Hotel groups ask us for a robot that takes towels, meals and parcels from the front desk to guests' rooms, so that night staff can stay at the desk. We would sell it from our catalogue of service robots.

1. Volume: 2,000 a year. We are a sheet-metal and assembly shop and buy mouldings in. Assembly is by hand, and our deburring tumbler takes nothing over 400 mm.
2. It carries 20 kg as two orders kept apart, up to 10 kg each. Each may be a parcel of 200 × 270 × 180 mm.
3. At most 650 mm wide, 700 mm long, 1,150 mm high and 60 kg empty. It turns round within an 800 mm circle.
4. It works an 8-hour shift on one charge, 2 hours of it moving, at 1 m/s in clear corridors.
5. Fully loaded, it climbs 6° ramps and crosses an 8 mm lift sill from rest.
6. If power fails on a ramp, it stays put. Staff can push it clear by hand.
7. It recharges unattended at our wall charger: two sprung contacts, 204 and 220 mm above the floor, 29.4 V, 5 A, on a head that stands 80 mm out from the housing. The robot may stop 30 mm off to either side.
8. Only the right guest reaches the goods. The closure opens by itself, presses a hand at its free edge with less than 15 N, and survives a 30 N shove there.
9. It avoids people and stairs. A push of 25 N anywhere round its foot stops it.
10. Emergency stop to ISO 13850, 600 to 1,700 mm above the floor.
11. Half a litre spilt on either order's level, on flat floor, stays away from the electrics.
12. One person changes the battery with the robot standing, undoing six screws at most.
13. It calls lifts over hotel Wi-Fi or the mobile network.

---

**What the corridor asks**

I plan for 51 kg empty, so 71 kg loaded. A 6° ramp pulls with 71 × 9.81 × sin 6° = 73 N. Speeding up at 0.5 m/s² adds 36 N and rolling about 14 N, so the tyres must pass on 123 N. That is 5.1 N·m at each of two 165 mm wheels. The other hard cases are the lift sill, the turning circle and a guest's hand on the door.

**Where the driven wheels go**

Driven wheels at the back with castors in front is the simplest base. With that axle 170 mm behind the middle, the front edge lies 308 + 170 = 478 mm from the turning centre and sweeps a 956 mm circle. So the driven axle goes near the middle, with two castors in front and two behind. The farthest point is then about 330 mm out, a 660 mm circle.

Six wheels on a rigid base lose grip. When the front castors stand on an 8 mm sill, the axle rises about 4 mm and fixed drive wheels would hang. Each hub motor therefore sits in an aluminium carrier that slides on two 12 mm hardened posts, 13 mm down and 12 mm up. Each spring is squeezed from 98 to 73.7 mm at 2.7 N/mm, which gives about 65 N. Two springs plus about 43 N of wheel and carrier put 173 N on each tyre. All four push 260 N, less than the 415 N of sprung weight, so the castors stay loaded at rest.

The hub motors give 8 N·m, 15 at peak. At peak each post's bush takes 7.5 N·m from the motor and 4.4 N·m from the wheel's offset load, over roughly 40 mm. With the wheel's push that is about 280 N at the worse end, against 657 N for the whole bush.

**A slot for the laser, a frame above it**

One scanner with a 270° view needs a clear gap round the body. Load-bearing covers would close it. The gap runs from 340 to 362 mm high, and six slim steel standoffs carry everything above. Over them stand an aluminium floor plate, four 20 mm profiles and a roof plate. Below, a 6 mm steel chassis takes castors, pillars and the hangers that hold the posts' feet; its thickness gives M4 threads eight turns without nuts.

Two depth cameras, four sonars and six drop sensors cover what the laser misses.

**Two orders behind one door**

A lid on top would hide the lower order under the upper one and take the screen's place. I choose a front door. The bay is 256 mm wide at its mouth and 329 mm deep, with a 2 mm aluminium shelf glued to moulded ledges. Under 100 N, spread over a 238 mm span, the shelf sees about 14 MPa. Each level has a tray 12 mm deep inside, which holds 0.8 litres, or 0.7 on the lower level, where the floor slopes by 0.6°.

The door turns on a steel shaft in the front left corner, on two swan-neck arms that pass above and below the bay. A plate and a pan welded together make the leaf a closed box.

**A door that gives way**

A 30 N shove at the free edge, 287 mm from the hinge, makes 8.6 N·m. Through a 20:30 belt that is 5.7 N·m at a gearbox rated 0.85, so a fast pulley would wreck it. The door pulley instead slips between two phenolic linings: 2 faces × 0.22 × 480 N × 9.9 mm = 2.1 N·m, set on the bench to between 1.8 and 2.2. The motor gives 1.2 N·m at the door and is limited to 1.6, so normal work never slips. At the open stop the shove puts 8.6 / 0.032 = 270 N on an M6 screw. A solenoid bolt locks the leaf.

**A foot that feels**

The skirt floats on six sliders, each with a centring spring and a switch. Four follow it fore and aft. Their springs start 3 mm squeezed and the switch trips 2.3 mm later: 4 × 0.86 N/mm × 5.3 mm = 18 N, plus friction.

**How the pieces are made**

At 2,000 a year moulds suit the covers: ABS for the white shells, PP for the skirt, PC for most light covers. Their walls are 2.5 to 3 mm thick, with draft and rounded main corners. Frame plates and brackets are laser cut, and many are bent. The chassis, 540 × 574 mm, doesn't fit the tumbler, which would leave its edges square under the powder coat, and skirt and shells cover all but its underside. Square edges cut hands, so on every plate over 400 mm they are rounded with a hand tool before bending and coating. Carriers are milled; posts and pillars are turned. Wheels, castors, ball bushes, door motor, scanner, computer and touch panel are bought.

**Wires, assembly and service**

The trunk climbs behind the scanner's view and up the back of the bay. The door's lead follows the lower arm and has a free length beside the shaft. Motor leads leave the hollow axles with slack for the suspension.

The chassis is built first, then wheels, deck and boards, the laser deck, the bay frame, door and drive, and last the covers. The battery's middle lies 110 mm behind the axle, where it loads the rear castors, and the pack slides out aft. Two flank screws free both base shells and two more free the pack.

**Check against the brief**

- **Orders:** parcel size met; tray floors are 222 × 302 mm with just over 200 mm of entry height, or 219 − 25 = 194 mm below, over the 25 mm sill that a spill asks for. Load to be tested: the lower 10 kg rests on a 3 mm ABS floor that may sag a few millimetres.
- **Size:** met, 578 × 617 × 1,001 mm. Mass: met by estimate, 51 kg. Turning: met, 660 mm.
- **Shift:** to be tested. I estimate 8 h × 64 W + 2 h × 43 W = 598 Wh of 660 usable.
- **Speed:** met; the wheels reach 1.2 m/s.
- **Ramp:** met, 5.1 N·m of 8, and 123 N of the 173 N of grip at a friction of 0.5. At the ramp's foot the driven wheels droop 9 mm and grip falls to 122 N, but the rear castors still stand level, so about 100 N are needed.
- **Sill:** to be tested. The rear castors ask about 153 N of that 173, and the driven wheels need a friction of 0.48 themselves; if they slip, the tyres need a softer tread. Higher sills need a run-up.
- **Holding:** met; the brakes hold 2 × 6 / 0.0825 = 145 N against 73. Pushing clear: met while there is power, by a release button 925 mm up. Missed with the battery flat, the power switch off or the stop pressed, since the brakes then stay shut. The button needs a small reserve battery, past switch and stop, that lifts only the brakes. Its size, charging and place have to be worked out.
- **Charger:** met. The bars sit at 204 and 220 mm, flat to 38 mm either side, and lie 52 mm inside the skirt's rear edge, within the head's 80.
- **Door:** edge force met for a steady press, at most 2.2 / 0.287 = 8 N; nearer the hinge it rises, and the first knock is to be tested. Shove: to be tested; the clutch still lets 2.2 / 1.5 = 1.5 N·m reach a gearbox rated 0.85 for steady work, and its maker has to give the limit for short peaks. Access: missed with orders for two guests aboard, since the one door opens both levels; with one guest's goods, to be tested. Behind the door each level needs a sprung flap with its own lock, which the closing door pushes shut. The shelf between them is glued down, since a loose one could be lifted to reach the other order. The flaps' hinges, locks and wiring have to be worked out, and whether the door's small force latches them is to be tested. The model that follows has neither these flaps nor the reserve battery, and both hold up its release.
- **People and stairs:** to be tested. Foot: 18 N fore and aft and, on two springs, 9 N sideways by calculation, to be tested with friction and at the corners. At 1 m/s a stop takes 250 mm, far more than the skirt gives, so there the laser and cameras must find people first. At a creep of 0.15 m/s, stopping at 2 m/s² takes 5.6 mm of the 5.7 mm left, so any delay overruns it. So it creeps at 0.1 m/s, which takes 2.5 mm and leaves 32 ms for delay, and at 0.05 m/s down a 6° ramp, where the slope takes 1 of the 2 m/s²: that needs 1.3 mm and leaves 88 ms. The delay itself is to be measured.
- **Emergency stop:** height met, with its middle at 620 mm and the head's lower edge at 600. The rest of ISO 13850 isn't shown: the red head needs a yellow ground, where the model has white shell, and the circuit's performance level, and that twisting the button free restarts nothing, have to be worked out. The button needs 47 mm behind its face; at that height only 25 mm lie between skin and back panel, and above the roof the brake release and the cables take the room. So it sits on a pad 25 mm proud: 47 − 25 = 22 mm for its contacts and 3 to keep them off the panel.
- **Spill:** met on flat floor in an open tray. Round the largest parcel a tray holds only about 0.2 litres, and where the rest goes is to be tested. With a 12 mm sill across its mouth the liner would keep some 8 mm round that parcel, or 0.2 litres, so the sill is 25 mm high and the liner keeps (253 × 322 − 200 × 270) mm² × some 20 mm = 0.55 litres. On a 6° ramp an open tray keeps about 0.15 litres.
- **Battery:** met, four screws.
- **Lifts:** Wi-Fi and 4G are fitted; to be tested in each hotel.
- **Volume:** processes chosen for it; not costed.

Two risks stay open. On level floor a 2 m/s² stop tips the empty robot with 30 N·m against 35 that hold it, so down a 6° ramp, which adds 1 m/s², the computer sets the wheel controller to brake at 1, in an emergency stop too: that takes 1.2 s from 1.2 m/s, so the wheel brakes close only after 1.5 s; brakes closing alone after a power loss make 43, and it nods over its front castors, which then touch 0.166 m ahead of the axle. The wheel springs resist with 4 × 2,700 × 0.166² = 298 N·m per radian, but its own weight, 30 / (51 × 2) = 0.29 m up, leans forward and takes back 500 × 0.29 = 145. So it nods by (43 − 35) / (298 − 145) = 0.052 radians, or 3°, the springs ease by 8.7 mm of their 13, and a sudden stop swings it further. At 13 mm the driven wheels lift and brake no more, so it should fall back; that is to be tested. Brakes of 4 N·m would still hold 97 N against 73 and tip it with only 97 × 0.29 = 28 N·m, so hub motors with such brakes must be found before release. About 20 N sideways at the top rocks it on its springs. What topples it has to be worked out, and is to be tested.

design.py (build123d, millimetres) builds the pieces and their assembly, and ends with product, the parts list, where each made piece names the folder of its shop programs. Its other words: bodies: what moves as one, the first standing still; joins: how the copies of a body hold; joints: a tree, each at 0 in the pose drawn; stops: copies that meet at the end of a range; loops: pins that close a linkage; couples: gears, screws, belts and cables; followers: pushed along until they touch; rolls: how it runs on the floor; springs: their two ends; order: each copy with the way it comes from, and how far; show: about six seconds of the product at work; along: threaded on before the wire is fixed; carries: the load of its use; yearly: how many are made in a year; spec: the ratings, loads, sizes and flows of such a product; drives: what moves each axis; tools: tool points with their payload; harnesses: wires and cables with their ends, holds and runs, cut to length. Part 1 of 5:

FILE: design.py
"""Hotel delivery robot: two sprung hub wheels and four castors under a flared base, a locked cargo bay behind a driven door."""
import math
from functools import cache

from build123d import *

# The front faces -y; +x is the robot's left.

LEFT, RIGHT = 1, -1
SIDES = (LEFT, RIGHT)
CORNERS = [(LEFT, -1), (LEFT, 1), (RIGHT, -1), (RIGHT, 1)]
CLEAR = {2: 2.4, 3: 3.4, 4: 4.5, 5: 5.5, 6: 6.6, 8: 9}  # clearance holes, ISO 273 medium
CLINCH = {4: (5.4, 7.9, 2)}  # self-clinching nuts: hole, body, height

# ---- Skin. Rows: height, half width, depth to the front, depth to the rear, fullness in front, fullness behind
BASE_ROWS = ((80, 279, 289, 308, 2.35, 2.5), (120, 274, 281, 301, 2.35, 2.5), (160, 261, 264, 284, 2.3, 2.45),
             (200, 246, 245, 266, 2.2, 2.4), (240, 235, 231, 252, 2.1, 2.35), (280, 229, 225, 245, 2.05, 2.32),
             (320, 227, 223, 242, 2.05, 2.3), (365, 225, 221, 239.5, 2.05, 2.3))
BODY_ROWS = ((360, 225, 221, 240, 2.05, 2.3), (440, 206, 205, 222, 2.8, 2.9), (520, 189, 190, 208, 4.1, 3.8),
             (600, 180, 182, 203, 6, 4.6), (680, 175, 179, 202, 7.8, 5.1), (760, 173, 179, 202, 8.6, 5.3),
             (840, 171, 179, 203, 9, 5.7), (920, 170, 179, 206, 9, 6.6), (1000, 169, 179, 211, 9, 8))
SKIRT_ROWS = ((40, 2), (62, -6), (84, -9), (91, -10))  # height, inset from the base's lowest row
OUTLINE_POINTS = 72
WALL, SEAM, BOND = 3, 0.6, 0.1  # moulded wall, gap between shells, glue line
CORNER_R = WALL / 2  # inside corners between moulded walls
SHUT_OFF = 3.5  # the least lean of an edge where cavity and core shut on each other
LAP, LAP_T, LAP_ROOT, LAP_PLAY = 16, 2, 3, 0.2  # the lip by which a shell laps its neighbour
INSERT, INSERT_BOSS_D = (5, 4, 8), 10  # melt-in insert: outside, thread, length
BOSS_D, BOSS_PILOT = 7, 2.9  # for 3.5 mm thread-forming screws
FAR = 400

BASE_RIM_Z, SLOT_Z, BODY_Z, SLOT_END_Y, BASE_FLANGE_R = 92, 340, 362, 75, 182
SLOT_END_R, SLOT_EDGE_ROWS = 16, ((-4.5, -0.2), (-1.5, 0.8), (0.3, 2.8))  # the slot's rounded lower edge: height from it, inset
PANEL_X, PANEL_Z, SEAT_DEPTH = 72, 105, 2.5
LENS_OUTLINE = ((PANEL_X + SEAM, PANEL_Z), (86, PANEL_Z), (116, 240), (PANEL_X + SEAM, 240))
SCOOP_X, SCOOP_FOOT, SCOOP_HEAD = 86, (-202, 243), (-171, 334)  # inner wall; y and z of the facet's ends
SEAM_SCREW_AT, SEAM_LEAN = (227.15, LAP / 2, 314), 1.3  # square to the base's flank
FRONT_BOSSES, REAR_BOSSES = ((260, -40), (168, -221)), ((260, 45), (166, 243))
SKIRT_WALL = 2.8
TOWER_D, TOWER_WALL, TOWER_RIB = 12, 2.8, 1.8
WEB_Z, WEB_INSETS, WEB_CASTOR_R = 80, (9, 42), 46  # the flat ring inside the skirt: above the castors' wheels, round their forks
WEB_RIB, WEB_RIB_PAIRS, WEB_RIB_INSETS, WEB_RIB_GAP = 1.2, 24, (16, -14), 50  # insets of a pair's feet and of its apex; none this near a tower
GUSSET_T = 2.2  # at the lower edge

DOOR_X, DOOR_Z, DOOR_TOP, DOOR_GAP, DOOR_PROUD = 141, 399, 919, 3, 2.5
NOTCH_X, NOTCH_Z, NOTCH_FLARE = 50, 900, 6
BAND_Z, BAND_W, BAND_END_Y = 688, 22, 160
POCKET_Y, POCKET_W, POCKET_R, SOCKET_HOLE = (-170, 153), 16, 0.8, 14  # channel for the light strip
CORNER_LIGHT, BAND_HOLE = (149, -146), 6  # x and y where the window behind the band's corner begins; the screw holes leave play
OVAL = (38, 19)
OVAL_Y = -182
WAIST_Z, WAIST_GROOVE = 385, (1.2, 0.7)  # the seam line above the slot: width, depth
REAR_SEAM_X, BEAD_W, SEAM_RIB_ZS = 125, 7, (520, 620, 750, 870)
SKIN_SCREW_XS = (-112, 90)
DOOR_BOSSES = [(x, z) for x in SKIN_SCREW_XS for z in (510, 640)]
FASCIA_BOSSES = [(x, z) for x in SKIN_SCREW_XS for z in (730, 855)]
DIFFUSER_BOSSES = [(x, BAND_Z + 20) for x in SKIN_SCREW_XS]  # on ears behind the fascia, out of the light
REAR_SCREWS = [(x, z) for x in (-90, 90) for z in (500, 860)]
WELL_R = 1  # round the floor of each screw's well, clear of its head
REAR_STANDOFF = (7.1, 4, 12)  # clinched in the back panel
STOP_Y, STOP_Z, STOP_HOLE = 228, 620, 22.3  # 25 proud of the skin, so that the contacts clear the back panel; 22 mm control hole of IEC 60947-5-1
RELEASE_Y, RELEASE_Z, RELEASE_HOLE = 209, 925, 16.2  # brake release, under the thumb of a hand that pushes the robot

RIM_FRONT, RIM_SLOPE, RIM_TOP = (-179, 922), 10, 968
CROWN_FRONT, CROWN_SLOPE, HEIGHT = (-107, 957), 12, 1000
RIM_BAND, RIDGE_R = 5, 200
RIM_GAP, TONGUE_DEPTH, TONGUE_T, TONGUE_Y = 1.5, 7, 1.6, -120  # the gap under the cap takes up the shells' height, and a tongue closes it
CROWN_ROW = (HEIGHT, 134, 120, 168, 10, 6)
SCREEN, SCREEN_BODY, GLASS_T, SCREEN_Y = (250, 156), (228, 138, 16), 2, -30
DISC_D, DISC_Y, SPRUE_HOLE = 56, 139, 6
VENT_AT, VENT_PITCH, VENT_HOLES = (100, 128), 7, (5, 4)
MEMBRANE = (39, 32, 0.3)
CAP_WINDOW, CAP_WINDOW_Y = (56, 26), -12  # in the cap's left bevel

POD_AT = (175, 6, 848)  # middle of the round end, on the pad
POD_R, POD_TOP, POD_H, POD_FACE_TOP, POD_DRAFT, POD_WALL = 54, 84, 32, 40, 7, 2.5
PAD_R, PAD_TOP, PAD_FLARE = 64, 91, 8
POD_LENS = (84, 22)
POD_COVE, POD_BRIM = 6, 0.8  # the blend into the pad, and the edge that it ends in
GRILLE_Y, GRILLE_Z, GRILLE_R = (-42, 24), (12, 27), 6
POD_BOSSES, POD_LEAD = ((-38, 29), (38, 29), (0, -40)), 7
POD_STRIP_Y, SPEAKER_OPENING = 52, 44

# ---- Chassis and running gear
CHASSIS, CHASSIS_Z, CHASSIS_T, CENTRE_Y = (540, 574, 238), 100, 6, 9
CHASSIS_TOP = CHASSIS_Z + CHASSIS_T
WINDOW_X, WINDOW_Y = (76, 226), 88
WHEEL_D, WHEEL_W, WHEEL_X = 165, 45, 195
AXLE_D, AXLE_FLATS, AXLE_Z, AXLE_END_X = 17, 14, WHEEL_D / 2, 122
FRONT_CASTOR, REAR_CASTOR = (110, -190), (124, 170)  # as far out as their swing inside the pushed-in skirt and its towers allows
# With the pack aft, the empty robot stays on its rear castors up to 2.3 m/s2; it brakes at 2 m/s2, or at 1 down a ramp, and speeds up or reverses at 0.5.
HANGER_X, HANGER_Y, HANGER_Z, HANGER_W, HANGER_T, HANGER_EDGE = 139, 100, 30, 52, 3, 130
CARRIER, CARRIER_X, CLAMP_NIP = (40, 120, 32), 144, 0.2
CARRIER_TOP = AXLE_Z + AXLE_FLATS / 2 - CLAMP_NIP
CLAMP, CLAMP_HOLES = (40, 58, 6), (20, 36)
POST_Y, POST_D, POST_THREAD = 45, 12, 20
DROOP, BUMP = 13, 12
BALL_BUSH, BALL_FLANGE, BALL_HOLES, BALL_SINK, BALL_THREAD = (21, 57), (42, 28, 6), 32, 4.1, 12  # LMH12LUU
BALL_BUSH_Z = CARRIER_TOP - CARRIER[2] - BALL_FLANGE[2]
STOP_WASHER = (20.5, 11.6, 5)
BUMP_STOP_Z = BALL_BUSH_Z + BALL_BUSH[1] + BUMP + STOP_WASHER[2]
CIRCLIP_Z, CIRCLIP_T, CIRCLIP_GROOVE = 166, 1, (11.5, 1.1)  # DIN 471, 12 x 1
SPRING_SEAT_Z = CIRCLIP_Z - WALL
WHEEL_SPRING = dict(wire=2.5, outer=28, active_coils=9, free_length=98)  # 2.7 N/mm, 65 N as it stands, 30 N at full droop
BATTERY, BATTERY_Y, BATTERY_PLAY = (150, 280, 60), 110, 0.5  # the pack lies on the chassis and slides out aft
BATTERY_TOP = CHASSIS_TOP + BATTERY[2]
STRAP_W, STRAP_T, STRAP_PAD, STRAP_LIP, STRAP_FOOT, STRAP_SCREW = 136, 2, 2, 22, 26, (58, 17)
DECK_Z, DECK_T, DECK_X, DECK_Y, DECK_REAR = 172, 3, 162, HANGER_EDGE, 102
DECK_TOP = DECK_Z + DECK_T
PILLAR_X, PILLAR_Y, PILLAR_D, THREAD_DEPTH = 125, 118, 16, 16
LASER_DECK_T, LASER_DECK_R, LASER_DECK_PLAY = 3, 212, 2  # play under the base shells' flange
LASER_DECK_Z = SLOT_Z - WALL - LASER_DECK_PLAY - LASER_DECK_T
SEAM_BRACKET_T, SEAM_BRACKET_XS = 3, (160, 175)
STANDOFFS = [(side * x, y) for side in SIDES for x, y in ((85, -70), (165, 35), (88, 145))]
TRUNK_X, TRUNK_Y, TRUNK_D, TRUNK_TIE_ZS = 45, 152, 30, (450, 590, 730, 870)
BUMPER_X, BUMPER_Y, BUMPER_CENTRE_Y, FLANK_BUMPER, BUMPER_TRAVEL = 200, 192, 11, (238, 111), 8  # the skirt stands 10 proud of the base
SLIDER_Z, SLIDER_T, SLIDER_W, SLIDER_L = 96.1, 3.5, 42, 60
CAM_X, CAM_L, CAM_RAMP, CAM_TOP = (-13, -9), 11, (3, 4), CHASSIS_TOP + 6  # the ramp presses the roller in by 2.2, and the flat passes it
CAM_SLOT, RUNNER_T = 7, 1.6  # the cam's way through the chassis, and the rib that runs in it
GUIDE_AT, GUIDE_PITCH, GUIDE_BOSS_D, GUIDE_PLAY = 32, 24, 8, 0.3  # from the skirt's screw
BUMPER_SPRING = dict(wire=0.7, outer=7, active_coils=11, free_length=27)
SPRING_WINDOW, SPRING_CRADLE, SWITCH_AT = 24, 6, (5.5, 54)
BRACKET_T, SENSOR_Y, DOCK_Y, FOOT_L, FOOT_SCREW = 2, -190, 212, 30, (45, 20)
DOCK_LEG_X, DOCK_LEG_W = REAR_CASTOR[0], 40  # the dock bracket straddles the pack, with its feet between the castors' nuts
LIDAR_Y, LIDAR_Z, LIDAR_HOLES = -160, 304, 40
CAMERA, CAMERA_Z, CAMERA_HOLES = (90, 25, 25), 243, 45
SONAR_D, FRONT_SONAR, REAR_SONAR = 16, (45, 278), (62, 300)
BASE_STRIP = (88, 185)
FRONT_DROP, FLANK_DROP, REAR_DROP, DROP_HOLES, DROP_H, DROP_WINDOW = (62, -245), (238, -100), (105, 260), 32, 14, (18, 9)
BLOCK, BLOCK_Z, BLOCK_HOLES = (108, 68, 52), 228, (124, 44)
CONTACT, CONTACT_T, CONTACT_ROWS = (80, 8, 18), 0.8, (-24, -8)
ROCKER_AT, JACK_AT, CONTROLS_H = (-24, 17), (24, 17), BLOCK[2] - 7  # on a step behind the docking face
FAN_Z, FAN_HOLES = 300, 50
CONTROLLER, CONTROLLER_Y, CONTROLLER_HOLES = (150, 97, 31), 50, (140, 70)
COMPUTER, COMPUTER_Y, COMPUTER_HOLES = (150, 120, 48), 15, (164, 90)
BOARD, BOARD_HOLES, BOARD_T, BOARD_LIFT = (124, 84), (114, 74), 1.6, 10
POWER_BOARD = (BOARD[0], 96)
BOARD_X, BOARD_Y, DOOR_BOARD_Y = 68, -60, 105
BAND_STRIP, BAND_STRIP_Y, SHORT_STRIP, DOOR_STRIP = (304, 14), -1, (70, 14), (246, 26)
DOOR_STRIP_DROP, LEAF_PLUG_X = 6, 78

# ---- Upper frame, bay and door drive
STANDOFF_L, PLATE_T = 32, 4
FLOOR_Z = LASER_DECK_Z + LASER_DECK_T + STANDOFF_L
FLOOR, FLOOR_TOP = (432, 444, 214), FLOOR_Z + PLATE_T
ROOF_Z, ROOF_X, ROOF_Y = 892, 160, (-152.5, 173)
ROOF_TOP = ROOF_Z + PLATE_T
UPRIGHT, UPRIGHT_X, UPRIGHT_YS = 20, 147, (-75, 140)
UPRIGHTS = [(side * UPRIGHT_X, y) for side in SIDES for y in UPRIGHT_YS]
FRAME_X, SLOT_LIP = UPRIGHT_X + UPRIGHT / 2, 1.8
SHELL_TAB, SHELL_FORK, SHELL_FOOT, TAB_T = (150, 105), (104, -176), (134, 170), 2
SHOULDER, SHOULDER_HEAD, SHOULDER_THREAD, SHOULDER_HOLE = (6, 4.2), (10, 2.2), (4, 6), 6.5  # low-head shoulder screw: diameters and lengths
LONG_SHOULDER = (SHOULDER[0], CHASSIS_T + 0.5)
BAY_X, BAY_Z, BAY_FRONT, BAY_BACK, BAY_DRAFT, BAY_FLANGE_X, BAY_R = 128, (420, 877), -156, 176, 0.6, 150, 12
SHELF_Z, SHELF_T, LEDGE = 655, 2, 9
SILL_H, SILL_T, LIDAR_WELL = 25, 5, 50
BAY_MOUTH_R = 2  # the buffers and the sill sit just clear of this round
LINER_GATE_Z, GATE_RELIEF = 630, 16  # the stub of the liner's sprue stands in a hole of the back panel
BACK_T, BACK_Z, BACK_SCREW_ZS = 2, (430, 955), (470, 640, 850)
LINER_SCREWS = [(x, z) for x in (-68, 68) for z in (470, 840)]
ANGLE_X, ANGLE, ANGLE_HOLE = 46, (30, 25, 4), 15  # length, leg, wall
CAP_TAB, CAP_BOSS, CAP_SLIDE = (70, 942), (58, -122), 8
HINGE, DOOR_SWING = (146, -142), 100
SHAFT_D, JOURNAL_D, JOURNAL_PLAY, HUB_R = 12, 8, 0.04, 11
BUSH_FLANGE, BUSH_OVERSIZE, FLAT_DEPTH, JOURNAL_FLAT_L = 1, 0.06, 0.5, 20
LEVER_Z, LEVER_REACH, LEVER_WAY = FLOOR_TOP + 1.4, 32, 55
BUFFER, BUFFER_X, BUFFER_ZS = (20, 15, 4.5), -140, (460, 840)
ARM_ZS, ARM_T, ARM_R, ARM_SPOKE, SPOKE_W, ARM_HOLE_H, ARM_HOLE_XS = (403, 885), 3, (42, 58), 120, 20, 18, (80, 96)
DOOR_PLATE_Y, DOOR_PLATE_T, DOOR_PLATE_X, DOOR_PLATE_Z = -162, 2, (-136, 108), (410, 914)
PAN_Y, PAN_T, PAN_X, CAMERA_NOTCH = DOOR_PLATE_Y - 9, 1.5, (-133, 106), (-60, 55, 886)  # the notch's sides and floor
DRIVE_T, DRIVE_WAY, PULLEY_Z = 3, 90, ROOF_TOP + 3.5
BELT_PITCH, BELT_CENTRES = 3, 112.4  # HTD 3M, 100 teeth
DRIVE_SCREWS = [(BELT_CENTRES + side * 17, 26) for side in SIDES]  # along and across the belt
BELT_SLACK, BELT_TAKE_UP = 4, 2  # the motor's travel toward the hinge and away from it
KEEPER_X, BOLT_Y, BOLT_Z, BOLT_STROKE = -132, -140, ROOF_TOP + 10, 8
KEEPER_END, KEEPER_Z, KEEPER_PLAY = -120, ROOF_Z + 1, 0.8  # a slammed door stops on the end of the roof's slot
LOCK_X, LOCK_SCREWS = KEEPER_X + 5, ((10, 14), (40, 14))
BROW_Y = -176
GUARDS, GUARD_TOP = ((-BAY_FLANGE_X, KEEPER_X - 5), (KEEPER_X + 5, -CAMERA[0] / 2 - 2), (CAMERA[0] / 2 + 2, HINGE[0] - 14)), 916
ANTENNA_AT = (108, 125)


# ======== Shared features ========
ON_BASE = (Align.CENTER, Align.CENTER, Align.MIN)
UNDER = (Align.CENTER, Align.CENTER, Align.MAX)
UP, DOWN, FORE, AFT = (0, 0, 1), (0, 0, -1), (0, -1, 0), (0, 1, 0)


def tan(degrees):
    return math.tan(math.radians(degrees))


def polar(radius, degrees, about=(0, 0)):
    return about[0] + radius * math.cos(math.radians(degrees)), about[1] + radius * math.sin(math.radians(degrees))


def grid(pitch, about=(0, 0)):
    return [(about[0] + i * pitch[0] / 2, about[1] + j * pitch[1] / 2) for i, j in CORNERS]


def pair(*points):
    return [(side * x, y) for side in SIDES for x, y in points]


def across(y):
    """Sketch plane at y, drawn in x and z; it faces the front."""
    return Plane.XZ.offset(-y)


def slab(x=(-FAR, FAR), y=(-FAR, FAR), z=(0, HEIGHT + 100)):
    return Solid.make_box(x[1] - x[0], y[1] - y[0], z[1] - z[0], Plane((x[0], y[0], z[0])))


def peg(at, way, d, length, draft=0):
    """A round boss or pin that starts with diameter d and grows by its draft."""
    plane = Plane(at, z_dir=way)
    return Solid.make_cone(d / 2, d / 2 + length * tan(draft), length, plane) if draft else Solid.make_cylinder(d / 2, length, plane)


def pilot(at, way, d, depth, lead=0):
    """The drafted hole in a screw boss; over its lead it clears the thread."""
    with BuildPart() as hole:
        add(peg(Vector(at) + Vector(way) * lead, way, d, depth - lead, -0.55))
        if lead:
            add(peg(at, way, d + 1.2, lead, -0.55))
    return hole.part


def insert_seat(at, way):
    return peg(at, way, INSERT[0] - 0.04, INSERT[2] + 1)


def insert_boss(at, length):
    """A boss that hangs down to a point, cored out behind the seat of its insert."""
    with BuildPart() as boss:
        add(peg(at, UP, INSERT_BOSS_D, length, 0.55))
        add([pilot(at, UP, INSERT[0] - 0.3, length + 1), insert_seat(at, UP)], mode=Mode.SUBTRACT)
    return boss.part


def prism(plane, points, depth):
    with BuildPart() as solid:
        with BuildSketch(plane):
            Polygon(*points, align=None)
        extrude(amount=depth, dir=plane.z_dir)
    return solid.part


def drafted(plane, size, radius, depth, draft):
    """A rounded block that narrows along the plane's normal."""
    less = depth * tan(draft)
    with BuildPart() as solid:
        with BuildSketch(plane):
            RectangleRounded(*size, radius)
        with BuildSketch(plane.offset(depth)):
            RectangleRounded(size[0] - 2 * less, size[1] - 2 * less, radius - less)
        loft(ruled=True)
    return solid.part


def holes(d, points, plane=Plane.XY, depth=2 * HEIGHT):
    """Cuts round holes square to the plane in the part being built."""
    with Locations(*[plane.location * Pos(*point) for point in points]):
        Cylinder(d / 2, depth, mode=Mode.SUBTRACT)


def outline_points(row, inset):
    _, half, front, rear, full_front, full_rear = row
    points = []
    for k in range(OUTLINE_POINTS):
        c, s = polar(1, 90 + 360 * k / OUTLINE_POINTS)
        deep, n = (rear, full_rear) if s > 0 else (front, full_front)
        r = (abs(c) ** n + abs(s) ** n) ** (-1 / n)
        normal = Vector(math.copysign(abs(c) ** (n - 1), c) / half, math.copysign(abs(s) ** (n - 1), s) / deep).normalized()
        points.append(Vector(half * r * c, deep * r * s) - normal * inset)
    return points


def ring(points, height):
    """A closed curve through the points, at a height or at a function of y."""
    lifted = [Vector(p.X, p.Y, height(p.Y) if callable(height) else height) for p in points]
    return Wire([Edge.make_spline(lifted, periodic=True, parameters=list(range(OUTLINE_POINTS + 1)))])


@cache
def skin(rows, inset=0):
    """The lofted outer body of the base or of the cargo section, or the same body so much smaller all round."""
    return Solid.make_loft([ring(outline_points(row, inset), row[0]) for row in rows])


def layer(rows, outer, inner, zone):
    """What lies between two depths under the skin, within a zone."""
    return (zone & skin(rows, outer)) - skin(rows, inner)


def handed(part, side):
    return part if side == LEFT else part.mirror(Plane.YZ)


# ======== Base skin ========
def seat_zone(margin):
    """The recess that takes the dark panel and both lenses."""
    _, (foot, low), (head, high), _ = LENS_OUTLINE
    half = [(foot + margin, low - margin), (head + margin, high + margin), (PANEL_X + margin, high + margin), (PANEL_X + margin, BODY_Z)]
    return prism(across(-150), half + [(-x, z) for x, z in half[::-1]], 200)


def scoop_zone(side, margin):
    """The faceted hollow above each lens; with a margin, the wall behind it."""
    (y0, z0), (y1, z1) = SCOOP_FOOT, SCOOP_HEAD
    top = z1 + 2 * margin
    back = y0 + (y1 - y0) * (top - z0) / (z1 - z0) + margin
    zone = prism(Plane.YZ.offset(SCOOP_X - 2 * margin), [(-260, z0 - margin), (y0 + 0.7 * margin, z0 - margin), (back, top), (-260, top + 1)], 90)
    wall = Plane((SCOOP_X - margin, y1, z0), z_dir=(1, 0, tan(1)) if margin else (1, -tan(1), 0))
    with BuildPart() as hollow:
        add(zone.split(wall))
        fillet(hollow.edges().filter_by_position(Axis.Z, 0, SLOT_Z - WALL), CORNER_R + margin)
    return handed(hollow.part, side)


def front_windows():
    """Openings behind the dark panel and the lenses."""
    _, (foot, low), (head, high), _ = LENS_OUTLINE
    light = prism(across(-170), [(PANEL_X + 5, low + 14), (foot - 1, low + 14), (head - 6, high - 6), (PANEL_X + 5, high - 6)], 150)
    return [light, handed(light, RIGHT), slab((-58, 58), (-320, -170), (CAMERA_Z - 18, FRONT_SONAR[1] + 14))]


def shell_bosses(places):
    """Bosses that stand on the chassis, each tied to the wall by a rib"""
    with BuildPart() as bosses:
        for x, y in pair(*places):
            add(insert_boss((x, y, CHASSIS_TOP), 60))
            with BuildSketch(Plane((x, y, CHASSIS_TOP + 1), x_dir=(x, y, 0), z_dir=UP)), Locations((INSERT_BOSS_D / 2 - 1.5, 0)):
                Rectangle(21, 2, align=(Align.MIN, Align.CENTER))
            extrude(amount=55, taper=-0.6)
    return bosses.part


def slot_edge(end):
    """What the rounded lower edge of the laser slot takes away, from the front back to y = end."""
    row = [(a + b) / 2 for a, b in zip(*BASE_ROWS[-2:])]
    rounded = Solid.make_loft([ring(outline_points(row, inset - 0.7), SLOT_Z + z) for z, inset in SLOT_EDGE_ROWS])
    return slab(y=(-FAR, end), z=(SLOT_Z + SLOT_EDGE_ROWS[0][0] + 0.1, SLOT_Z + 0.2)) - rounded


LIP_TOP = SLOT_Z - WALL - CORNER_R - LAP_PLAY
SEAM_SCREWS = [Plane((side * SEAM_SCREW_AT[0], *SEAM_SCREW_AT[1:]), (0, side, 0), (side, 0, tan(SEAM_LEAN))) for side in SIDES]


def base_shell(moulding):
    with BuildPart() as shell:
        add(moulding)
        with Locations(*SEAM_SCREWS):
            Cylinder(CLEAR[5] / 2, 5 * WALL, mode=Mode.SUBTRACT)
    return shell.part


@cache
def front_base_body():
    with BuildPart() as body:
        add(skin(BASE_ROWS) & slab(y=(-FAR, -SEAM / 2), z=(BASE_RIM_Z, SLOT_Z)))
        add(slot_edge(0), mode=Mode.SUBTRACT)
        # a lip laps the rear half on the inside, over the seam's whole height
        add(skin(BASE_ROWS, WALL + LAP_PLAY) & slab(y=(-SEAM / 2, LAP), z=(BASE_RIM_Z, LIP_TOP)))
        add(seat_zone(SEAM / 2) - skin(BASE_ROWS, SEAT_DEPTH), mode=Mode.SUBTRACT)
        add([scoop_zone(side, 0) for side in SIDES], mode=Mode.SUBTRACT)
        with BuildSketch(Plane.XY.offset(SLOT_Z - WALL)):  # the flange leaves the black deck bare in front of the laser
            Circle(BASE_FLANGE_R)
            Rectangle(2 * PANEL_X - 2, 2 * 204)
            Circle(215, mode=Mode.INTERSECT)
        extrude(amount=2 * WALL, mode=Mode.SUBTRACT)
    return body.part


@cache
def front_base_room():
    _, (foot, low), (head, high), _ = LENS_OUTLINE
    half = [(foot + WALL, low - WALL), (head + WALL + 1, high), (head + WALL + 4, BODY_Z)]
    root = Plane((0, -LAP_ROOT, BASE_RIM_Z), z_dir=(0, 1, tan(0.55)))
    under_flange = slab(y=(-FAR, LAP + 1), z=(0, SLOT_Z - WALL))
    with BuildPart() as room:
        add(skin(BASE_ROWS, WALL) & under_flange.split(root, Keep.BOTTOM))
        add(skin(BASE_ROWS, WALL + LAP_PLAY + LAP_T) & under_flange.split(root, Keep.TOP))
        add(prism(across(-150), half + [(-x, z) for x, z in half[::-1]], 200) - skin(BASE_ROWS, SEAT_DEPTH + WALL), mode=Mode.SUBTRACT)
        add([scoop_zone(side, WALL) for side in SIDES], mode=Mode.SUBTRACT)
        at_flange = room.edges().group_by(Axis.Z)[-1].filter_by_position(Axis.Y, -FAR, -LAP)
        at_scoops = [room.edges().sort_by_distance((side * SCOOP_X, SCOOP_FOOT[0], (SCOOP_FOOT[1] + SCOOP_HEAD[1]) / 2))[0] for side in SIDES]
        fillet(at_flange + at_scoops, CORNER_R)
        add(shell_bosses(FRONT_BOSSES), mode=Mode.SUBTRACT)
    return room.part


def front_base_moulding():
    with BuildPart() as shell:
        add(front_base_body())
        add(front_base_room(), mode=Mode.SUBTRACT)
        add(front_windows(), mode=Mode.SUBTRACT)
    return shell.part


def make_front_base_shell():
    return base_shell(front_base_moulding())


def rear_windows():
    """Openings for the contact block, the sonars and the fan"""
    with BuildPart() as windows:
        with BuildSketch(across(DOCK_Y)):
            with Locations((0, BLOCK_Z)):
                RectangleRounded(BLOCK[0] + 1, BLOCK[1] + 1, 8)
            with Locations(*pair(REAR_SONAR)):
                Circle(SONAR_D / 2 + 1)
            with Locations((0, FAN_Z)), GridLocations(0, 9, 1, 6):
                SlotOverall(60, 4)
        extrude(amount=-120)
    return windows.part


@cache
def rear_base_body():
    with BuildPart() as body:
        add(skin(BASE_ROWS) & slab(y=(SEAM / 2, FAR), z=(BASE_RIM_Z, BODY_Z - SEAM)))
        add(Solid.make_loft([ring(outline_points(BASE_ROWS[-1], inset), z) for z, inset in ((SLOT_Z, 2.3), (BODY_Z, 1.9))]), mode=Mode.SUBTRACT)
        fillet(body.faces().filter_by(Plane.XY).sort_by(Axis.Z)[1].edges().filter_by(GeomType.LINE, reverse=True), CORNER_R)
        with BuildSketch(Plane.YZ) as slot:  # the laser slot runs out into the rear wall
            Polygon((-10, SLOT_Z), (SLOT_END_Y + 6, SLOT_Z), (SLOT_END_Y + 10, BODY_Z), (-10, BODY_Z), align=None)
            fillet(slot.vertices().group_by(Axis.Y)[0].sort_by(Axis.X)[-1], SLOT_END_R)
        extrude(amount=FAR, both=True, mode=Mode.SUBTRACT)
        add(slot_edge(SLOT_END_Y - 9), mode=Mode.SUBTRACT)
        add(peg((0, 0, SLOT_Z - WALL), UP, 2 * BASE_FLANGE_R, 2 * WALL), mode=Mode.SUBTRACT)
    return body.part


@cache
def rear_base_room():
    with BuildPart() as room:
        add((slab(y=(-10, FAR), z=(0, SLOT_Z - WALL)) - shell_bosses(REAR_BOSSES)) & skin(BASE_ROWS, WALL))
        fillet(room.faces().sort_by(Axis.Z)[-1].edges().filter_by(GeomType.LINE, reverse=True), CORNER_R)
    return room.part


def rear_base_moulding():
    with BuildPart() as shell:
        add(rear_base_body())
        add(rear_base_room(), mode=Mode.SUBTRACT)
        add(rear_windows(), mode=Mode.SUBTRACT)
    return shell.part


def make_rear_base_shell():
    return base_shell(rear_base_moulding())


def make_sensor_panel():
    with BuildPart() as panel:
        add(layer(BASE_ROWS, -0.3, SEAT_DEPTH - BOND, slab((-PANEL_X, PANEL_X), (-FAR, 0), (PANEL_Z, SLOT_Z))))
        with BuildSketch(across(0)):
            with Locations((0, CAMERA_Z)):
                SlotOverall(76, 20)
            with Locations(*pair(FRONT_SONAR)):
                Circle(SONAR_D / 2 + 1)
        extrude(amount=FAR, mode=Mode.SUBTRACT)
    return panel.part


@cache
def make_left_base_lens():
    with BuildPart() as lens:
        add(layer(BASE_ROWS, -0.3, SEAT_DEPTH - BOND, prism(across(-150), LENS_OUTLINE, 200)))
    return lens.part


def make_right_base_lens():
    return mirror(make_left_base_lens(), Plane.YZ)


@cache
def skirt_ring(inset, z=0):
    return ring(outline_points(BASE_ROWS[0], inset), z)


@cache
def skirt_body(inset, past=0):
    rows = [(SKIRT_ROWS[0][0] - past, SKIRT_ROWS[0][1] + past), *SKIRT_ROWS[1:-1], (SKIRT_ROWS[-1][0] + past, SKIRT_ROWS[-1][1])]
    return Solid.make_loft([skirt_ring(row + inset, z) for z, row in rows], ruled=True)


SKIRT_SCREWS = grid((2 * BUMPER_X, 2 * BUMPER_Y), (0, BUMPER_CENTRE_Y)) + pair(FLANK_BUMPER)
TOWER_TOP = SLIDER_Z + SLIDER_T + 0.1 - SHOULDER[1]


def skirt_towers(inset, drop=0, past=0):
    """Hollow towers on the web, by which the skirt hangs on its six shoulder screws"""
    return [peg((x, y, TOWER_TOP - drop), DOWN, TOWER_D - 2 * inset, TOWER_TOP - drop - WEB_Z + past, 0.6) for x, y in SKIRT_SCREWS]


def skirt_web():
    """Keeps the skirt in shape, so that a push anywhere moves the sliders; notched under the drop sensors"""
    wide, deep = (size + 2 * BUMPER_TRAVEL for size in DROP_WINDOW)
    notches = [place * Pos(0, math.copysign(deep / 2, place.inverse().position.Y)) for place in DROPS]  # open toward the middle
    with BuildPart() as web:
        with BuildSketch(Plane.XY.offset(WEB_Z)):
            add(Face(skirt_ring(WEB_INSETS[0]), [skirt_ring(WEB_INSETS[1])]))
            with Locations(*notches):
                RectangleRounded(wide, 2 * deep, DROP_WINDOW[1] / 2, mode=Mode.SUBTRACT)
            with Locations(*pair(FRONT_CASTOR)):
                Circle(WEB_CASTOR_R, mode=Mode.SUBTRACT)
        extrude(amount=SKIRT_WALL)
    return web.part


def beside_web(z):
    """How far the room under the web reaches past the web's edges; it widens toward the floor."""
    return 0.5 + (WEB_Z - z) * tan(SHUT_OFF)


def under_web():
    with BuildPart() as room:
        for inset, way, mode in zip(WEB_INSETS, (-1, 1), (Mode.ADD, Mode.SUBTRACT)):
            add(Solid.make_loft([skirt_ring(inset + way * beside_web(z), z) for z in (SKIRT_ROWS[0][0] - 2, WEB_Z)], ruled=True), mode=mode)
    return room.part


def web_gussets():
    """Four gussets prop the web, and lead the melt from the gates to web and wall"""
    low, (outer, inner) = SKIRT_ROWS[0][0], WEB_INSETS
    with BuildPart() as gusset:
        for z in (low, WEB_Z):
            with BuildSketch(Plane.XY.offset(z)):
                Rectangle(inner - outer + 2 * beside_web(z) + 0.1, GUSSET_T + 2 * (z - low) * tan(0.55))
        loft(ruled=True)
    return [Plane(at, at, UP) * gusset.part for at in outline_points(BASE_ROWS[0], (outer + inner) / 2)[::OUTLINE_POINTS // 4]]


def skirt_rib(foot, way, thickness):
    """Runs from its foot on the web into the middle of the skirt's wall."""
    low, high = SKIRT_ROWS[0][0], SKIRT_ROWS[-1][0] - 2
    tip, root = thickness / 2, thickness / 2 + (high - low) * tan(0.55)
    line = Edge.make_line(foot, foot + way * FAR)
    end = [((skirt_ring(inset + SKIRT_WALL / 2).closest_points(line)[1] - foot).length, min(z, high)) for z, inset in SKIRT_ROWS]
    with BuildPart() as rib:
        add(prism(Plane(foot, UP, way), [(high, -tip), (high, tip), (low, root), (low, -root)], FAR))
        add(prism(Plane(foot, way, way.cross(Vector(UP))).offset(-SKIRT_WALL), [(0, low), *end, (0, high)], 2 * SKIRT_WALL), mode=Mode.INTERSECT)
    return rib.part


def skirt_ribs():
    """Two ribs tie each tower to the skirt's wall, and slanted pairs tie the web to it between the towers"""
    ways = [(Vector(at), Vector(at).normalized().rotate(Axis.Z, side * 40)) for at in SKIRT_SCREWS for side in SIDES]
    ribs = [skirt_rib(at + way * TOWER_D / 3, way, TOWER_RIB) for at, way in ways]
    feet, apexes = (outline_points(BASE_ROWS[0], inset) for inset in WEB_RIB_INSETS)
    for k in range(0, OUTLINE_POINTS, OUTLINE_POINTS // WEB_RIB_PAIRS):
        if k % (OUTLINE_POINTS // 4) == 0:  # in line with a gusset
            ribs += [skirt_rib(feet[k], feet[k].normalized(), TOWER_RIB)]
        elif all((feet[k] - Vector(at)).length > WEB_RIB_GAP for at in SKIRT_SCREWS):
            ribs += [skirt_rib(feet[k + side], (apexes[k] - feet[k + side]).normalized(), WEB_RIB) for side in SIDES]
    return ribs


def make_bumper_skirt():
    with BuildPart() as skirt:
        add(skirt_body(0))
        add(skirt_body(SKIRT_WALL, 1), mode=Mode.SUBTRACT)
        add([skirt_web(), *skirt_ribs(), *skirt_towers(0)])
        add(under_web(), mode=Mode.SUBTRACT)
        add(web_gussets())
        add(skirt_towers(TOWER_WALL, INSERT[2] + 0.5, 1) + [insert_seat((x, y, TOWER_TOP), DOWN) for x, y in SKIRT_SCREWS], mode=Mode.SUBTRACT)
    return skirt.part


# ======== Body skin ========
def roofline(front, slope, top):
    """Height over y of a line that rises from the front and bends over to level."""
    knee = front[0] + (top - front[1]) / tan(slope)
    level = knee + RIDGE_R * tan(slope / 2)
    start = level - RIDGE_R * math.sin(math.radians(slope))

    def height(y):
        if y <= start:
            return top - (knee - y) * tan(slope)
        return top if y >= level else top - RIDGE_R + math.sqrt(RIDGE_R ** 2 - (level - y) ** 2)
    return height, start, level


RIM, CROWN = roofline(RIM_FRONT, RIM_SLOPE, RIM_TOP), roofline(CROWN_FRONT, CROWN_SLOPE, HEIGHT)


def below(line, lift=0):
    """All that lies under a roofline."""
    height, start, level = line
    a, b, c, d, e = [(y, height(y) + lift) for y in (-FAR, start, (start + level) / 2, level, FAR)]
    with BuildPart() as zone:
        with BuildSketch(Plane.YZ):
            with BuildLine():
                ThreePointArc(b, c, d)
                Polyline(d, e, (FAR, 0), (-FAR, 0), a, b)
            make_face()
        extrude(amount=FAR, both=True)
    return zone.part


def pod_outline(radius, top, flare=0):
    """A U with its top edge along the cap's rim."""
    with BuildSketch() as outline:
        with BuildLine():
            ThreePointArc((-radius, 0), (0, -radius), (radius, 0))
            Polyline((radius, 0), *[(side * (radius + flare), top + side * (radius + flare) * tan(RIM_SLOPE)) for side in SIDES], (-radius, 0))
        make_face()
    return outline.sketch


POD_PLANE = Plane(POD_AT, x_dir=AFT, z_dir=(1, 0, 0))


def band_zone(margin):
    return slab((DOOR_X - 10, FAR), (-FAR, BAND_END_Y + margin), (BAND_Z - BAND_W / 2 - margin, BAND_Z + BAND_W / 2 + margin))


def strip_pocket(margin):
    plane = Plane((FRAME_X + WALL - margin, sum(POCKET_Y) / 2, BAND_Z), x_dir=AFT, z_dir=(1, 0, 0))
    with BuildPart() as pocket:
        add(drafted(plane, (POCKET_Y[1] - POCKET_Y[0] + 1.5 * margin, POCKET_W + 1.5 * margin), 1 + margin, 20, -1.5))
        fillet(pocket.faces().sort_by(Axis.X)[0].edges(), POCKET_R + margin / 2)
    return pocket.part


def pod_pad(inset):
    with BuildPart() as pad:
        extrude(POD_PLANE.offset(-inset) * pod_outline(PAD_R - inset, PAD_TOP - inset, PAD_FLARE), amount=-14, taper=-15)
    return pad.part


def waist_groove(zone):
    wide, deep = WAIST_GROOVE
    return (zone & slab(z=(WAIST_Z - wide / 2, WAIST_Z + wide / 2))) - skin(BODY_ROWS, deep)


def seam_ribs():
    """They bear on the back panel, and the rear shell's bead holds the edge down on them"""
    return [drafted(Plane((REAR_SEAM_X + 1, BAY_BACK + BACK_T + LAP_PLAY + 20, z), AFT, (1, 0, 0)), (40, 1.6), 0.5, 36, -0.55) for z in SEAM_RIB_ZS]


SHELL_TAB_Z = ROOF_TOP + (SHOULDER[1] - TAB_T) / 2


@cache
def side_shell_moulding():
    with BuildPart() as room:
        add(skin(BODY_ROWS, WALL))
        add(pod_pad(WALL))
        add(band_zone(2.5) - skin(BODY_ROWS, SEAT_DEPTH + 2.5), mode=Mode.SUBTRACT)
        add([strip_pocket(WALL), *seam_ribs()], mode=Mode.SUBTRACT)
        with BuildSketch(Plane.XY.offset(SHELL_TAB_Z)):  # the tab floats in height on a shoulder screw
            with Locations(SHELL_TAB), Locations((8, 0)):
                Trapezoid(16, 32, 88, rotation=90)
        with BuildSketch(Plane.XY.offset(FLOOR_TOP)):  # the shell stands on a fork under a shoulder screw and on a screwed foot
            with Locations(SHELL_FORK, SHELL_FOOT), Locations((20, 0)):
                Trapezoid(18, 56, 88, rotation=90)
            with Locations(SHELL_FORK), Locations((-5, 0)):
                SlotCenterToCenter(10, SHOULDER_HOLE, mode=Mode.SUBTRACT)
        extrude(amount=TAB_T, mode=Mode.SUBTRACT)
    with BuildPart() as shell:
        with BuildSketch(Plane.XY.offset(BODY_Z)):
            Polygon((SEAM / 2, -300), (300, -300), (300, 300), (REAR_SEAM_X + SEAM, 300), (REAR_SEAM_X + SEAM, 0), (SEAM / 2, 0), align=None)
        extrude(amount=HEIGHT)
        add(below(RIM, -RIM_GAP), mode=Mode.INTERSECT)
        with BuildSketch(across(10)):  # doorway
            with Locations((0, DOOR_Z - DOOR_GAP)):
                RectangleRounded(2 * (DOOR_X + DOOR_GAP), HEIGHT, 8 + DOOR_GAP, align=(Align.CENTER, Align.MIN))
        extrude(amount=FAR, mode=Mode.SUBTRACT)
        add(skin(BODY_ROWS), mode=Mode.INTERSECT)
        add(pod_pad(0))
        add(room.part, mode=Mode.SUBTRACT)
        add(band_zone(SEAM / 2) - skin(BODY_ROWS, SEAT_DEPTH), mode=Mode.SUBTRACT)
        add([strip_pocket(0), waist_groove(slab((0, FAR)))], mode=Mode.SUBTRACT)
        add(drafted(Plane((CORNER_LIGHT[0], CORNER_LIGHT[1] - 20, BAND_Z), AFT, (1, 0, 0)), (40, POCKET_W - 2), 1, 20, -1.5), mode=Mode.SUBTRACT)
        with BuildSketch(Plane.YZ.offset(FRAME_X - 1)):  # screws into the uprights
            with Locations(*[(y, BAND_Z) for y in UPRIGHT_YS]):
                Circle(BAND_HOLE / 2)
        with BuildSketch(POD_PLANE.offset(-WALL - 1)):  # under the pod
            Circle(SPEAKER_OPENING / 2)
            with Locations(*POD_BOSSES):
                Circle(2)
            with Locations((0, POD_STRIP_Y)):
                Circle(SOCKET_HOLE / 2)
        extrude(amount=WALL + 2, mode=Mode.SUBTRACT)
    return shell.part


@cache
def make_left_side_shell():
    with BuildPart() as shell:
        add(side_shell_moulding())
        holes(SOCKET_HOLE, [(BAND_STRIP_Y, BAND_Z)], Plane.YZ)  # for the light strip's socket
        holes(SHOULDER_HOLE, [SHELL_TAB], Plane.XY.offset(SHELL_TAB_Z), 4 * TAB_T)
        holes(CLEAR[5], [SHELL_FOOT], Plane.XY.offset(FLOOR_TOP), 4 * TAB_T)
    return shell.part


def make_right_side_shell():
    return mirror(make_left_side_shell(), Plane.YZ)


@cache
def make_left_diffuser():
    with BuildPart() as diffuser:
        add(layer(BODY_ROWS, -0.3, SEAT_DEPTH - BOND, band_zone(0) & slab(x=(DOOR_X + DOOR_GAP + 1, FAR))))
    return diffuser.part


def make_right_diffuser():
    return mirror(make_left_diffuser(), Plane.YZ)


def rear_wells(inset):
    return [peg((x, BAY_BACK + REAR_STANDOFF[2] + inset, z), AFT, 15 - 2 * inset, 50, 1.5) for x, z in REAR_SCREWS]


def stop_pad(inset):
    return peg((0, STOP_Y - inset, STOP_Z), FORE, 52 - 2 * inset, 32, 12)


def release_pad(inset):
    return peg((0, RELEASE_Y - inset, RELEASE_Z), FORE, 30 - 2 * inset, 6, 30)


def bead_zone():
    return slab((REAR_SEAM_X - LAP_ROOT, REAR_SEAM_X + BEAD_W), (0, 300), (BODY_Z, HEIGHT)) & below(RIM, -RIM_GAP)


def make_rear_shell():
    with BuildPart() as room:
        add(skin(BODY_ROWS, WALL) + stop_pad(WALL) + release_pad(WALL))
        fillet(room.faces().filter_by(Plane.XZ).sort_by(Axis.Y)[-1].edges(), CORNER_R)
        add(rear_wells(0), mode=Mode.SUBTRACT)
        fillet(room.edges(Select.NEW), CORNER_R)
    with BuildPart() as wells:
        add(rear_wells(2.5))
        fillet(wells.edges().group_by(Axis.Y)[0], WELL_R)
    with BuildPart() as shell:
        add(skin(BODY_ROWS) & (slab((-REAR_SEAM_X, REAR_SEAM_X), (0, 300), (BODY_Z, HEIGHT)) & below(RIM, -RIM_GAP)))
        add(waist_groove(slab((LAP_ROOT + 1 - REAR_SEAM_X, REAR_SEAM_X - LAP_ROOT - 1), (0, FAR))), mode=Mode.SUBTRACT)
        add([stop_pad(0), release_pad(0)])
        for side in SIDES:  # a bead laps each side shell
            with BuildPart(mode=Mode.PRIVATE) as bead:
                add(layer(BODY_ROWS, -LAP_PLAY - LAP_T, 1, handed(bead_zone(), side)))
                add(handed(slab((REAR_SEAM_X, FAR)), side) & skin(BODY_ROWS, -LAP_PLAY), mode=Mode.SUBTRACT)
            add(bead.part)
        add(room.part, mode=Mode.SUBTRACT)
        add(wells.part, mode=Mode.SUBTRACT)
        holes(CLEAR[4], REAR_SCREWS, Plane.XZ)
        holes(STOP_HOLE, [(0, STOP_Z)], Plane.XZ)
        holes(RELEASE_HOLE, [(0, RELEASE_Z)], Plane.XZ)
    return shell.part


RIM_ROW = (RIM_TOP, *[(a + b) / 2 for a, b in zip(BODY_ROWS[-2][1:], BODY_ROWS[-1][1:])])
TONGUE_ROW = (*RIM_ROW[:3], RIM_ROW[3] - CAP_SLIDE - 4, *RIM_ROW[4:])  # shorter behind, so that the cap can slide on to its keyholes


def tongue_rings(band, crown):
    """Down from the bevel and up to it again: the tongue hangs inside the side shells, locates them and closes the gap"""
    outer, rings = WALL + 2 * LAP_PLAY, []
    inward = [b - a for a, b in zip(outline_points(RIM_ROW, 0), outline_points(RIM_ROW, 1))]
    for inset, root in ((outer - 0.2, True), (outer, False), (outer + TONGUE_T, False), (outer + TONGUE_T + 0.2, True)):
        points = []
        for p, a, b, way in zip(outline_points(TONGUE_ROW, inset), band, crown, inward):
            on_bevel = a + (b - a) * ((p - a).dot(way) / (b - a).dot(way))
            points.append(p + Vector(0, 0, RIM[0](p.Y) + (on_bevel.Z - RIM[0](on_bevel.Y) if root else -TONGUE_DEPTH)))
        rings.append(points)
    return rings


@cache
def cap_body(inset, tongue=False):
    """Rim band, bevel and crown."""
    band = [p + Vector(0, 0, RIM[0](p.Y) + RIM_BAND - inset * 0.6) for p in outline_points(RIM_ROW, inset - 1)]
    crown = [p + Vector(0, 0, CROWN[0](p.Y) - inset * 1.1) for p in outline_points(CROWN_ROW, 0)]
    foot = [p + Vector(0, 0, 880) for p in outline_points(RIM_ROW, inset - 4)]
    over = [b + (b - a) * 0.25 for a, b in zip(band, crown)]
    head = [Vector(p.X, p.Y, HEIGHT + 30) for p in over]
    rings = [Wire([Edge.make_spline(points, periodic=True, parameters=list(range(OUTLINE_POINTS + 1)))])
             for points in (foot, band, *(tongue_rings(band, crown) if tongue else ()), over, head)]
    return Solid.make_loft(rings, ruled=True) & below(CROWN, -inset)


SCREEN_PLANE = Plane((0, SCREEN_Y, CROWN[0](SCREEN_Y)), x_dir=(1, 0, 0), z_dir=(0, -tan(CROWN_SLOPE), 1))


def screen_seat(margin, depth):
    with BuildPart() as seat:
        with BuildSketch(SCREEN_PLANE.offset(-depth)):
            RectangleRounded(SCREEN[0] + 2 * margin, SCREEN[1] + 2 * margin, 6 + margin)
        extrude(amount=depth + 1, taper=-14)
    return seat.part


@cache
def cap_window_plane():
    """The floor of the window's seat, 1 mm under the middle of the bevel."""
    x = (CROWN_ROW[1] + BODY_ROWS[-1][1]) / 2
    at, out = max(cap_body(0).solid().find_intersection_points(Axis((x, CAP_WINDOW_Y, 0), UP)), key=lambda hit: hit[0].Z)
    return Plane(at, x_dir=out.cross(Vector(1, 0, 0)), z_dir=out).offset(-1)

def cap_moulding():
    with BuildPart() as room:
        add(cap_body(WALL, tongue=True))
        add(screen_seat(2, GLASS_T + 2.5), mode=Mode.SUBTRACT)
        for side in SIDES:  # bosses on the roof and tabs on the back panel
            add(insert_boss((side * CAP_BOSS[0], CAP_BOSS[1], ROOF_TOP), 66), mode=Mode.SUBTRACT)
            add(drafted(Plane((side * CAP_TAB[0], BAY_BACK + BACK_T + 1.3, HEIGHT - 2), (1, 0, 0), DOWN), (20, 3.4), 1.2, 64, 0.55), mode=Mode.SUBTRACT)
    with BuildPart() as cap:
        add(cap_body(0))
        add(room.part, mode=Mode.SUBTRACT)
        within = prism(Plane.XY.offset(ROOF_Z - 1), outline_points(RIM_ROW, WALL - 0.6), 100) & slab(y=(TONGUE_Y, FAR))
        add(below(RIM) - within - slab((-100, 100), (-150, 0), (ROOF_Z - 1, HEIGHT)), mode=Mode.SUBTRACT)
        add(screen_seat(1, GLASS_T), mode=Mode.SUBTRACT)
        with BuildSketch(SCREEN_PLANE.offset(-8)):
            RectangleRounded(SCREEN_BODY[0] + 3, SCREEN_BODY[1] + 6, 4)
        extrude(amount=10, dir=UP, mode=Mode.SUBTRACT)
        add(peg((0, DISC_Y, HEIGHT - 1), UP, DISC_D + SEAM, 2), mode=Mode.SUBTRACT)
        with BuildSketch(cap_window_plane()), Locations((0, -0.5)):
            RectangleRounded(CAP_WINDOW[0] + 1, CAP_WINDOW[1] + 1.5, 3)
        extrude(amount=4, dir=UP, mode=Mode.SUBTRACT)
        with Locations((*VENT_AT, HEIGHT)), GridLocations(VENT_PITCH, VENT_PITCH, *VENT_HOLES):
            Cylinder(1.5, 20, mode=Mode.SUBTRACT)
    return cap.part


def make_top_cap():
    with BuildPart() as cap:
        add(cap_moulding())
        holes(CLEAR[4], pair(CAP_TAB), across(BAY_BACK), 12)
        holes(SPRUE_HOLE, [(0, DISC_Y)])  # the sprue is drilled out under the disc
    return cap.part


def make_cap_window():
    with BuildPart() as window:
        with BuildSketch():
            RectangleRounded(*CAP_WINDOW, 3)
        extrude(amount=GLASS_T)
    return window.part


def make_vent_membrane():  # lets air through the cap's grille and keeps liquid out
    with BuildPart() as membrane:
        with BuildSketch():
            RectangleRounded(*MEMBRANE[:2], 4)
        extrude(amount=-MEMBRANE[2])
    return membrane.part


def make_top_disc():
    with BuildPart() as disc:
        Cylinder(DISC_D / 2, GLASS_T, align=ON_BASE)
    return disc.part


# ======== Side pods, drawn with z outward ========
POD_BROW = Plane(Rot(0, 0, RIM_SLOPE) * Location((0, (POD_TOP + POD_FACE_TOP) / 2, POD_H / 2 + 1), (-math.degrees(math.atan2(POD_H - 2, POD_TOP - POD_FACE_TOP)), 0, 0)))
POD_LENS_PLANE = POD_BROW.shift_origin(POD_BROW.from_local_coords((POD_TOP * tan(RIM_SLOPE) * 0.7, 0)))


def pod_body(inset):
    with BuildPart() as body:
        extrude(pod_outline(POD_R - inset, POD_TOP - inset), amount=POD_H - inset, taper=POD_DRAFT)
        if not inset:  # a cove blends the outside into the pad, and runs out against the brow
            extrude(pod_outline(POD_R + POD_COVE, POD_TOP), amount=POD_BRIM, taper=POD_DRAFT)
            brim = body.edges().filter_by_position(Axis.Z, POD_BRIM - 0.01, POD_BRIM + 0.01)
            fillet([edge for edge in brim if abs((edge @ 0.5).X) < POD_R and -POD_R < (edge @ 0.5).Y < POD_R], POD_COVE)
        split(bisect_by=POD_BROW.offset(-inset), keep=Keep.BOTTOM)
        corners = body.edges().filter_by_position(Axis.Z, 0.1, POD_H) if inset == POD_WALL else body.faces().sort_by(Axis.Z)[-1].edges()
        fillet(corners, 4.5 - inset)  # the face's edge, and every corner of the room inside
    return body.part


def grille_zone(margin):
    with BuildPart() as zone:
        with BuildSketch(Plane.YZ.offset(-20)), Locations((sum(GRILLE_Y) / 2, sum(GRILLE_Z) / 2)):
            RectangleRounded(*[high - low - 2 * margin for low, high in (GRILLE_Y, GRILLE_Z)], GRILLE_R - margin)
        extrude(amount=-80)
    return zone.part


@cache
def make_left_pod():
    with BuildPart() as pod:
        add(pod_body(0))
        add(pod_body(POD_WALL) - [peg((*at, 0), UP, BOSS_D, POD_H, 0.6) for at in POD_BOSSES], mode=Mode.SUBTRACT)
        add([pilot((*at, 0), UP, BOSS_PILOT, POD_H - POD_WALL, POD_LEAD) for at in POD_BOSSES], mode=Mode.SUBTRACT)
        with BuildSketch(POD_LENS_PLANE):
            RectangleRounded(POD_LENS[0] - 8, POD_LENS[1] - 8, 2)
        extrude(amount=6, dir=UP, both=True, mode=Mode.SUBTRACT)
        add([handed(grille_zone(3), side) for side in SIDES], mode=Mode.SUBTRACT)
    return pod.part


def make_right_pod():
    return mirror(make_left_pod(), Plane.YZ)


@cache
def make_left_grille():
    with BuildPart() as grille:
        extrude(pod_outline(POD_R + 1.5, POD_TOP), amount=POD_H, taper=POD_DRAFT)
        extrude(pod_outline(POD_R + BOND / 2, POD_TOP + 5), amount=POD_H, taper=POD_DRAFT, mode=Mode.SUBTRACT)
        add(grille_zone(0), mode=Mode.INTERSECT)
        with BuildSketch(Plane.YZ):  # sound slots
            with Locations((sum(GRILLE_Y) / 2, sum(GRILLE_Z) / 2)), GridLocations(4.5, 0, 12, 1):
                SlotOverall(9, 3, rotation=90)
        extrude(amount=-80, mode=Mode.SUBTRACT)
    return grille.part


def make_right_grille():
    return mirror(make_left_grille(), Plane.YZ)


def make_pod_lens():
    lean = POD_LENS[1] / 2 * tan(RIM_SLOPE)
    with BuildPart() as lens:
        with BuildSketch() as face:
            Polygon(*[(i * POD_LENS[0] / 2 + j * lean, j * POD_LENS[1] / 2) for i, j in ((-1, -1), (1, -1), (1, 1), (-1, 1))], align=None)
            fillet(face.vertices(), 3)
        extrude(amount=GLASS_T / 2, both=True)
    return lens.part


# ======== Door skin ========
def door_zone(low, high, inset=0):
    """The leaf's outline between two heights, drafted toward the front."""
    plane = across(DOOR_PLATE_Y).shift_origin((0, DOOR_PLATE_Y, (DOOR_Z + DOOR_TOP) / 2))
    return drafted(plane, (2 * (DOOR_X - inset), DOOR_TOP - DOOR_Z - 2 * inset), 8 - inset, 70, 0.6) & slab(z=(low, high))


def door_room(inset):
    """Behind the skin; the leaf has a return at its foot and free edge, but none at the hinge and under the cap."""
    plane = across(DOOR_PLATE_Y + 1).shift_origin((100, DOOR_PLATE_Y + 1, DOOR_Z + 300))
    x, y, depth = DOOR_PLATE_X[1] - 2, DOOR_PLATE_Y + 2, 80
    at_hinge = prism(Plane.XY, [(x, y), (x + depth * tan(SHUT_OFF), y - depth), (200, y - depth), (200, y)], HEIGHT)
    room = drafted(plane, (2 * (DOOR_X + 100 - inset), 2 * (300 - inset)), 8 - inset, 72, 0.6) + at_hinge
    return room & skin(BODY_ROWS, inset - DOOR_PROUD)


def door_panel(low, high, bosses):
    with BuildPart() as room:
        add(door_room(WALL))
        fillet(room.faces().sort_by(Axis.X)[0].edges().sort_by(Axis.Y)[0], CORNER_R)  # runs on along both returns
    with BuildPart() as panel:
        add(door_zone(low, high) & skin(BODY_ROWS, -DOOR_PROUD))
        tips = [(x, DOOR_PLATE_Y + 2, z) for x, z in bosses]
        add(room.part - [peg(at, FORE, BOSS_D, 60, 0.6) - pilot(at, FORE, BOSS_PILOT, 61) for at in tips], mode=Mode.SUBTRACT)
    return panel.part


def oval_zone(margin, y, depth):
    with BuildPart() as zone:
        with BuildSketch(across(y)), Locations((0, BAND_Z)):
            Ellipse(OVAL[0] + margin, OVAL[1] + margin)
        extrude(amount=depth)
    return zone.part


def notch_outline(margin):
    return [(-NOTCH_X - margin, NOTCH_Z - margin), (NOTCH_X + margin, NOTCH_Z - margin),
            (NOTCH_X + NOTCH_FLARE + margin, DOOR_TOP + 2), (-NOTCH_X - NOTCH_FLARE - margin, DOOR_TOP + 2)]


def make_door_skin():
    with BuildPart() as door:
        add(door_panel(0, BAND_Z - (BAND_W + SEAM) / 2, DOOR_BOSSES))
        add(oval_zone(SEAM / 2, 0, FAR), mode=Mode.SUBTRACT)
    return door.part


def make_fascia():
    with BuildPart() as fascia:
        add(door_panel(BAND_Z + (BAND_W + SEAM) / 2, HEIGHT, FASCIA_BOSSES))
        add([oval_zone(SEAM / 2, 0, FAR), prism(across(0), notch_outline(1), FAR)], mode=Mode.SUBTRACT)
    return fascia.part


EAR_W, EAR_ROOT, EAR_FACE = 14, 2.5, WALL - DOOR_PROUD + BOND


def ear_zones(low, high=DIFFUSER_BOSSES[0][1] + EAR_W / 2, margin=0):
    return [slab((x - EAR_W / 2 - margin, x + EAR_W / 2 + margin), (-220, DOOR_PLATE_Y), (low, high + margin)) for x, _ in DIFFUSER_BOSSES]


def make_door_diffuser():
    top = BAND_Z + BAND_W / 2
    with BuildPart() as diffuser:
        add(door_zone(top - BAND_W, top) & skin(BODY_ROWS, -DOOR_PROUD))
        add(door_room(WALL), mode=Mode.SUBTRACT)
        for zone, front, (x, z) in zip(ear_zones(top - EAR_ROOT), ear_zones(top - BOND, margin=1), DIFFUSER_BOSSES):
            tip = (x, DOOR_PLATE_Y + 2, z)
            behind = skin(BODY_ROWS, EAR_FACE + TAB_T) - (peg(tip, FORE, BOSS_D, 60, 0.6) - pilot(tip, FORE, BOSS_PILOT, 61))
            add((zone & skin(BODY_ROWS)) - (front - skin(BODY_ROWS, EAR_FACE)) - behind)
        add(oval_zone(0, OVAL_Y, -WALL))
        holes(14, [(0, BAND_Z)], Plane.XZ)
    return diffuser.part


def make_oval_window():
    with BuildPart() as window:
        with BuildSketch():
            Ellipse(*OVAL)
            Circle(5, mode=Mode.SUBTRACT)  # the range sensor's eye
        extrude(amount=GLASS_T)
    return window.part


def make_brow_window():
    with BuildPart() as window:
        with BuildSketch() as face:
            Polygon(*[(x, z - NOTCH_Z) for x, z in notch_outline(0)], align=None)
            fillet(face.vertices(), 1.5)
        extrude(amount=WALL)
    return window.part


# ======== Catalogue units ========
CASTOR_D = 75  # wheel diameter
CASTOR_W = 25  # tread width
CASTOR_H = 100  # total height, floor to plate top
CASTOR_PL = 77  # plate length
CASTOR_PW = 67  # plate width
CASTOR_PT = 2.5  # plate thickness
CASTOR_HX = 61.5  # bolt holes apart, along the plate's length
CASTOR_HY = 51.5  # bolt holes apart, along its width
CASTOR_HOLE = 8.2  # bolt hole
CASTOR_OFF = 24  # axle behind the swivel axis
CASTOR_HUB = 32  # hub length, between the fork's legs
CASTOR_AXLE = 8  # axle bolt
CASTOR_T = 2.5  # fork sheet thickness
CASTOR_RACE = 50  # diameter of the swivel bearing
CASTOR_RH = 9  # height of the swivel bearing
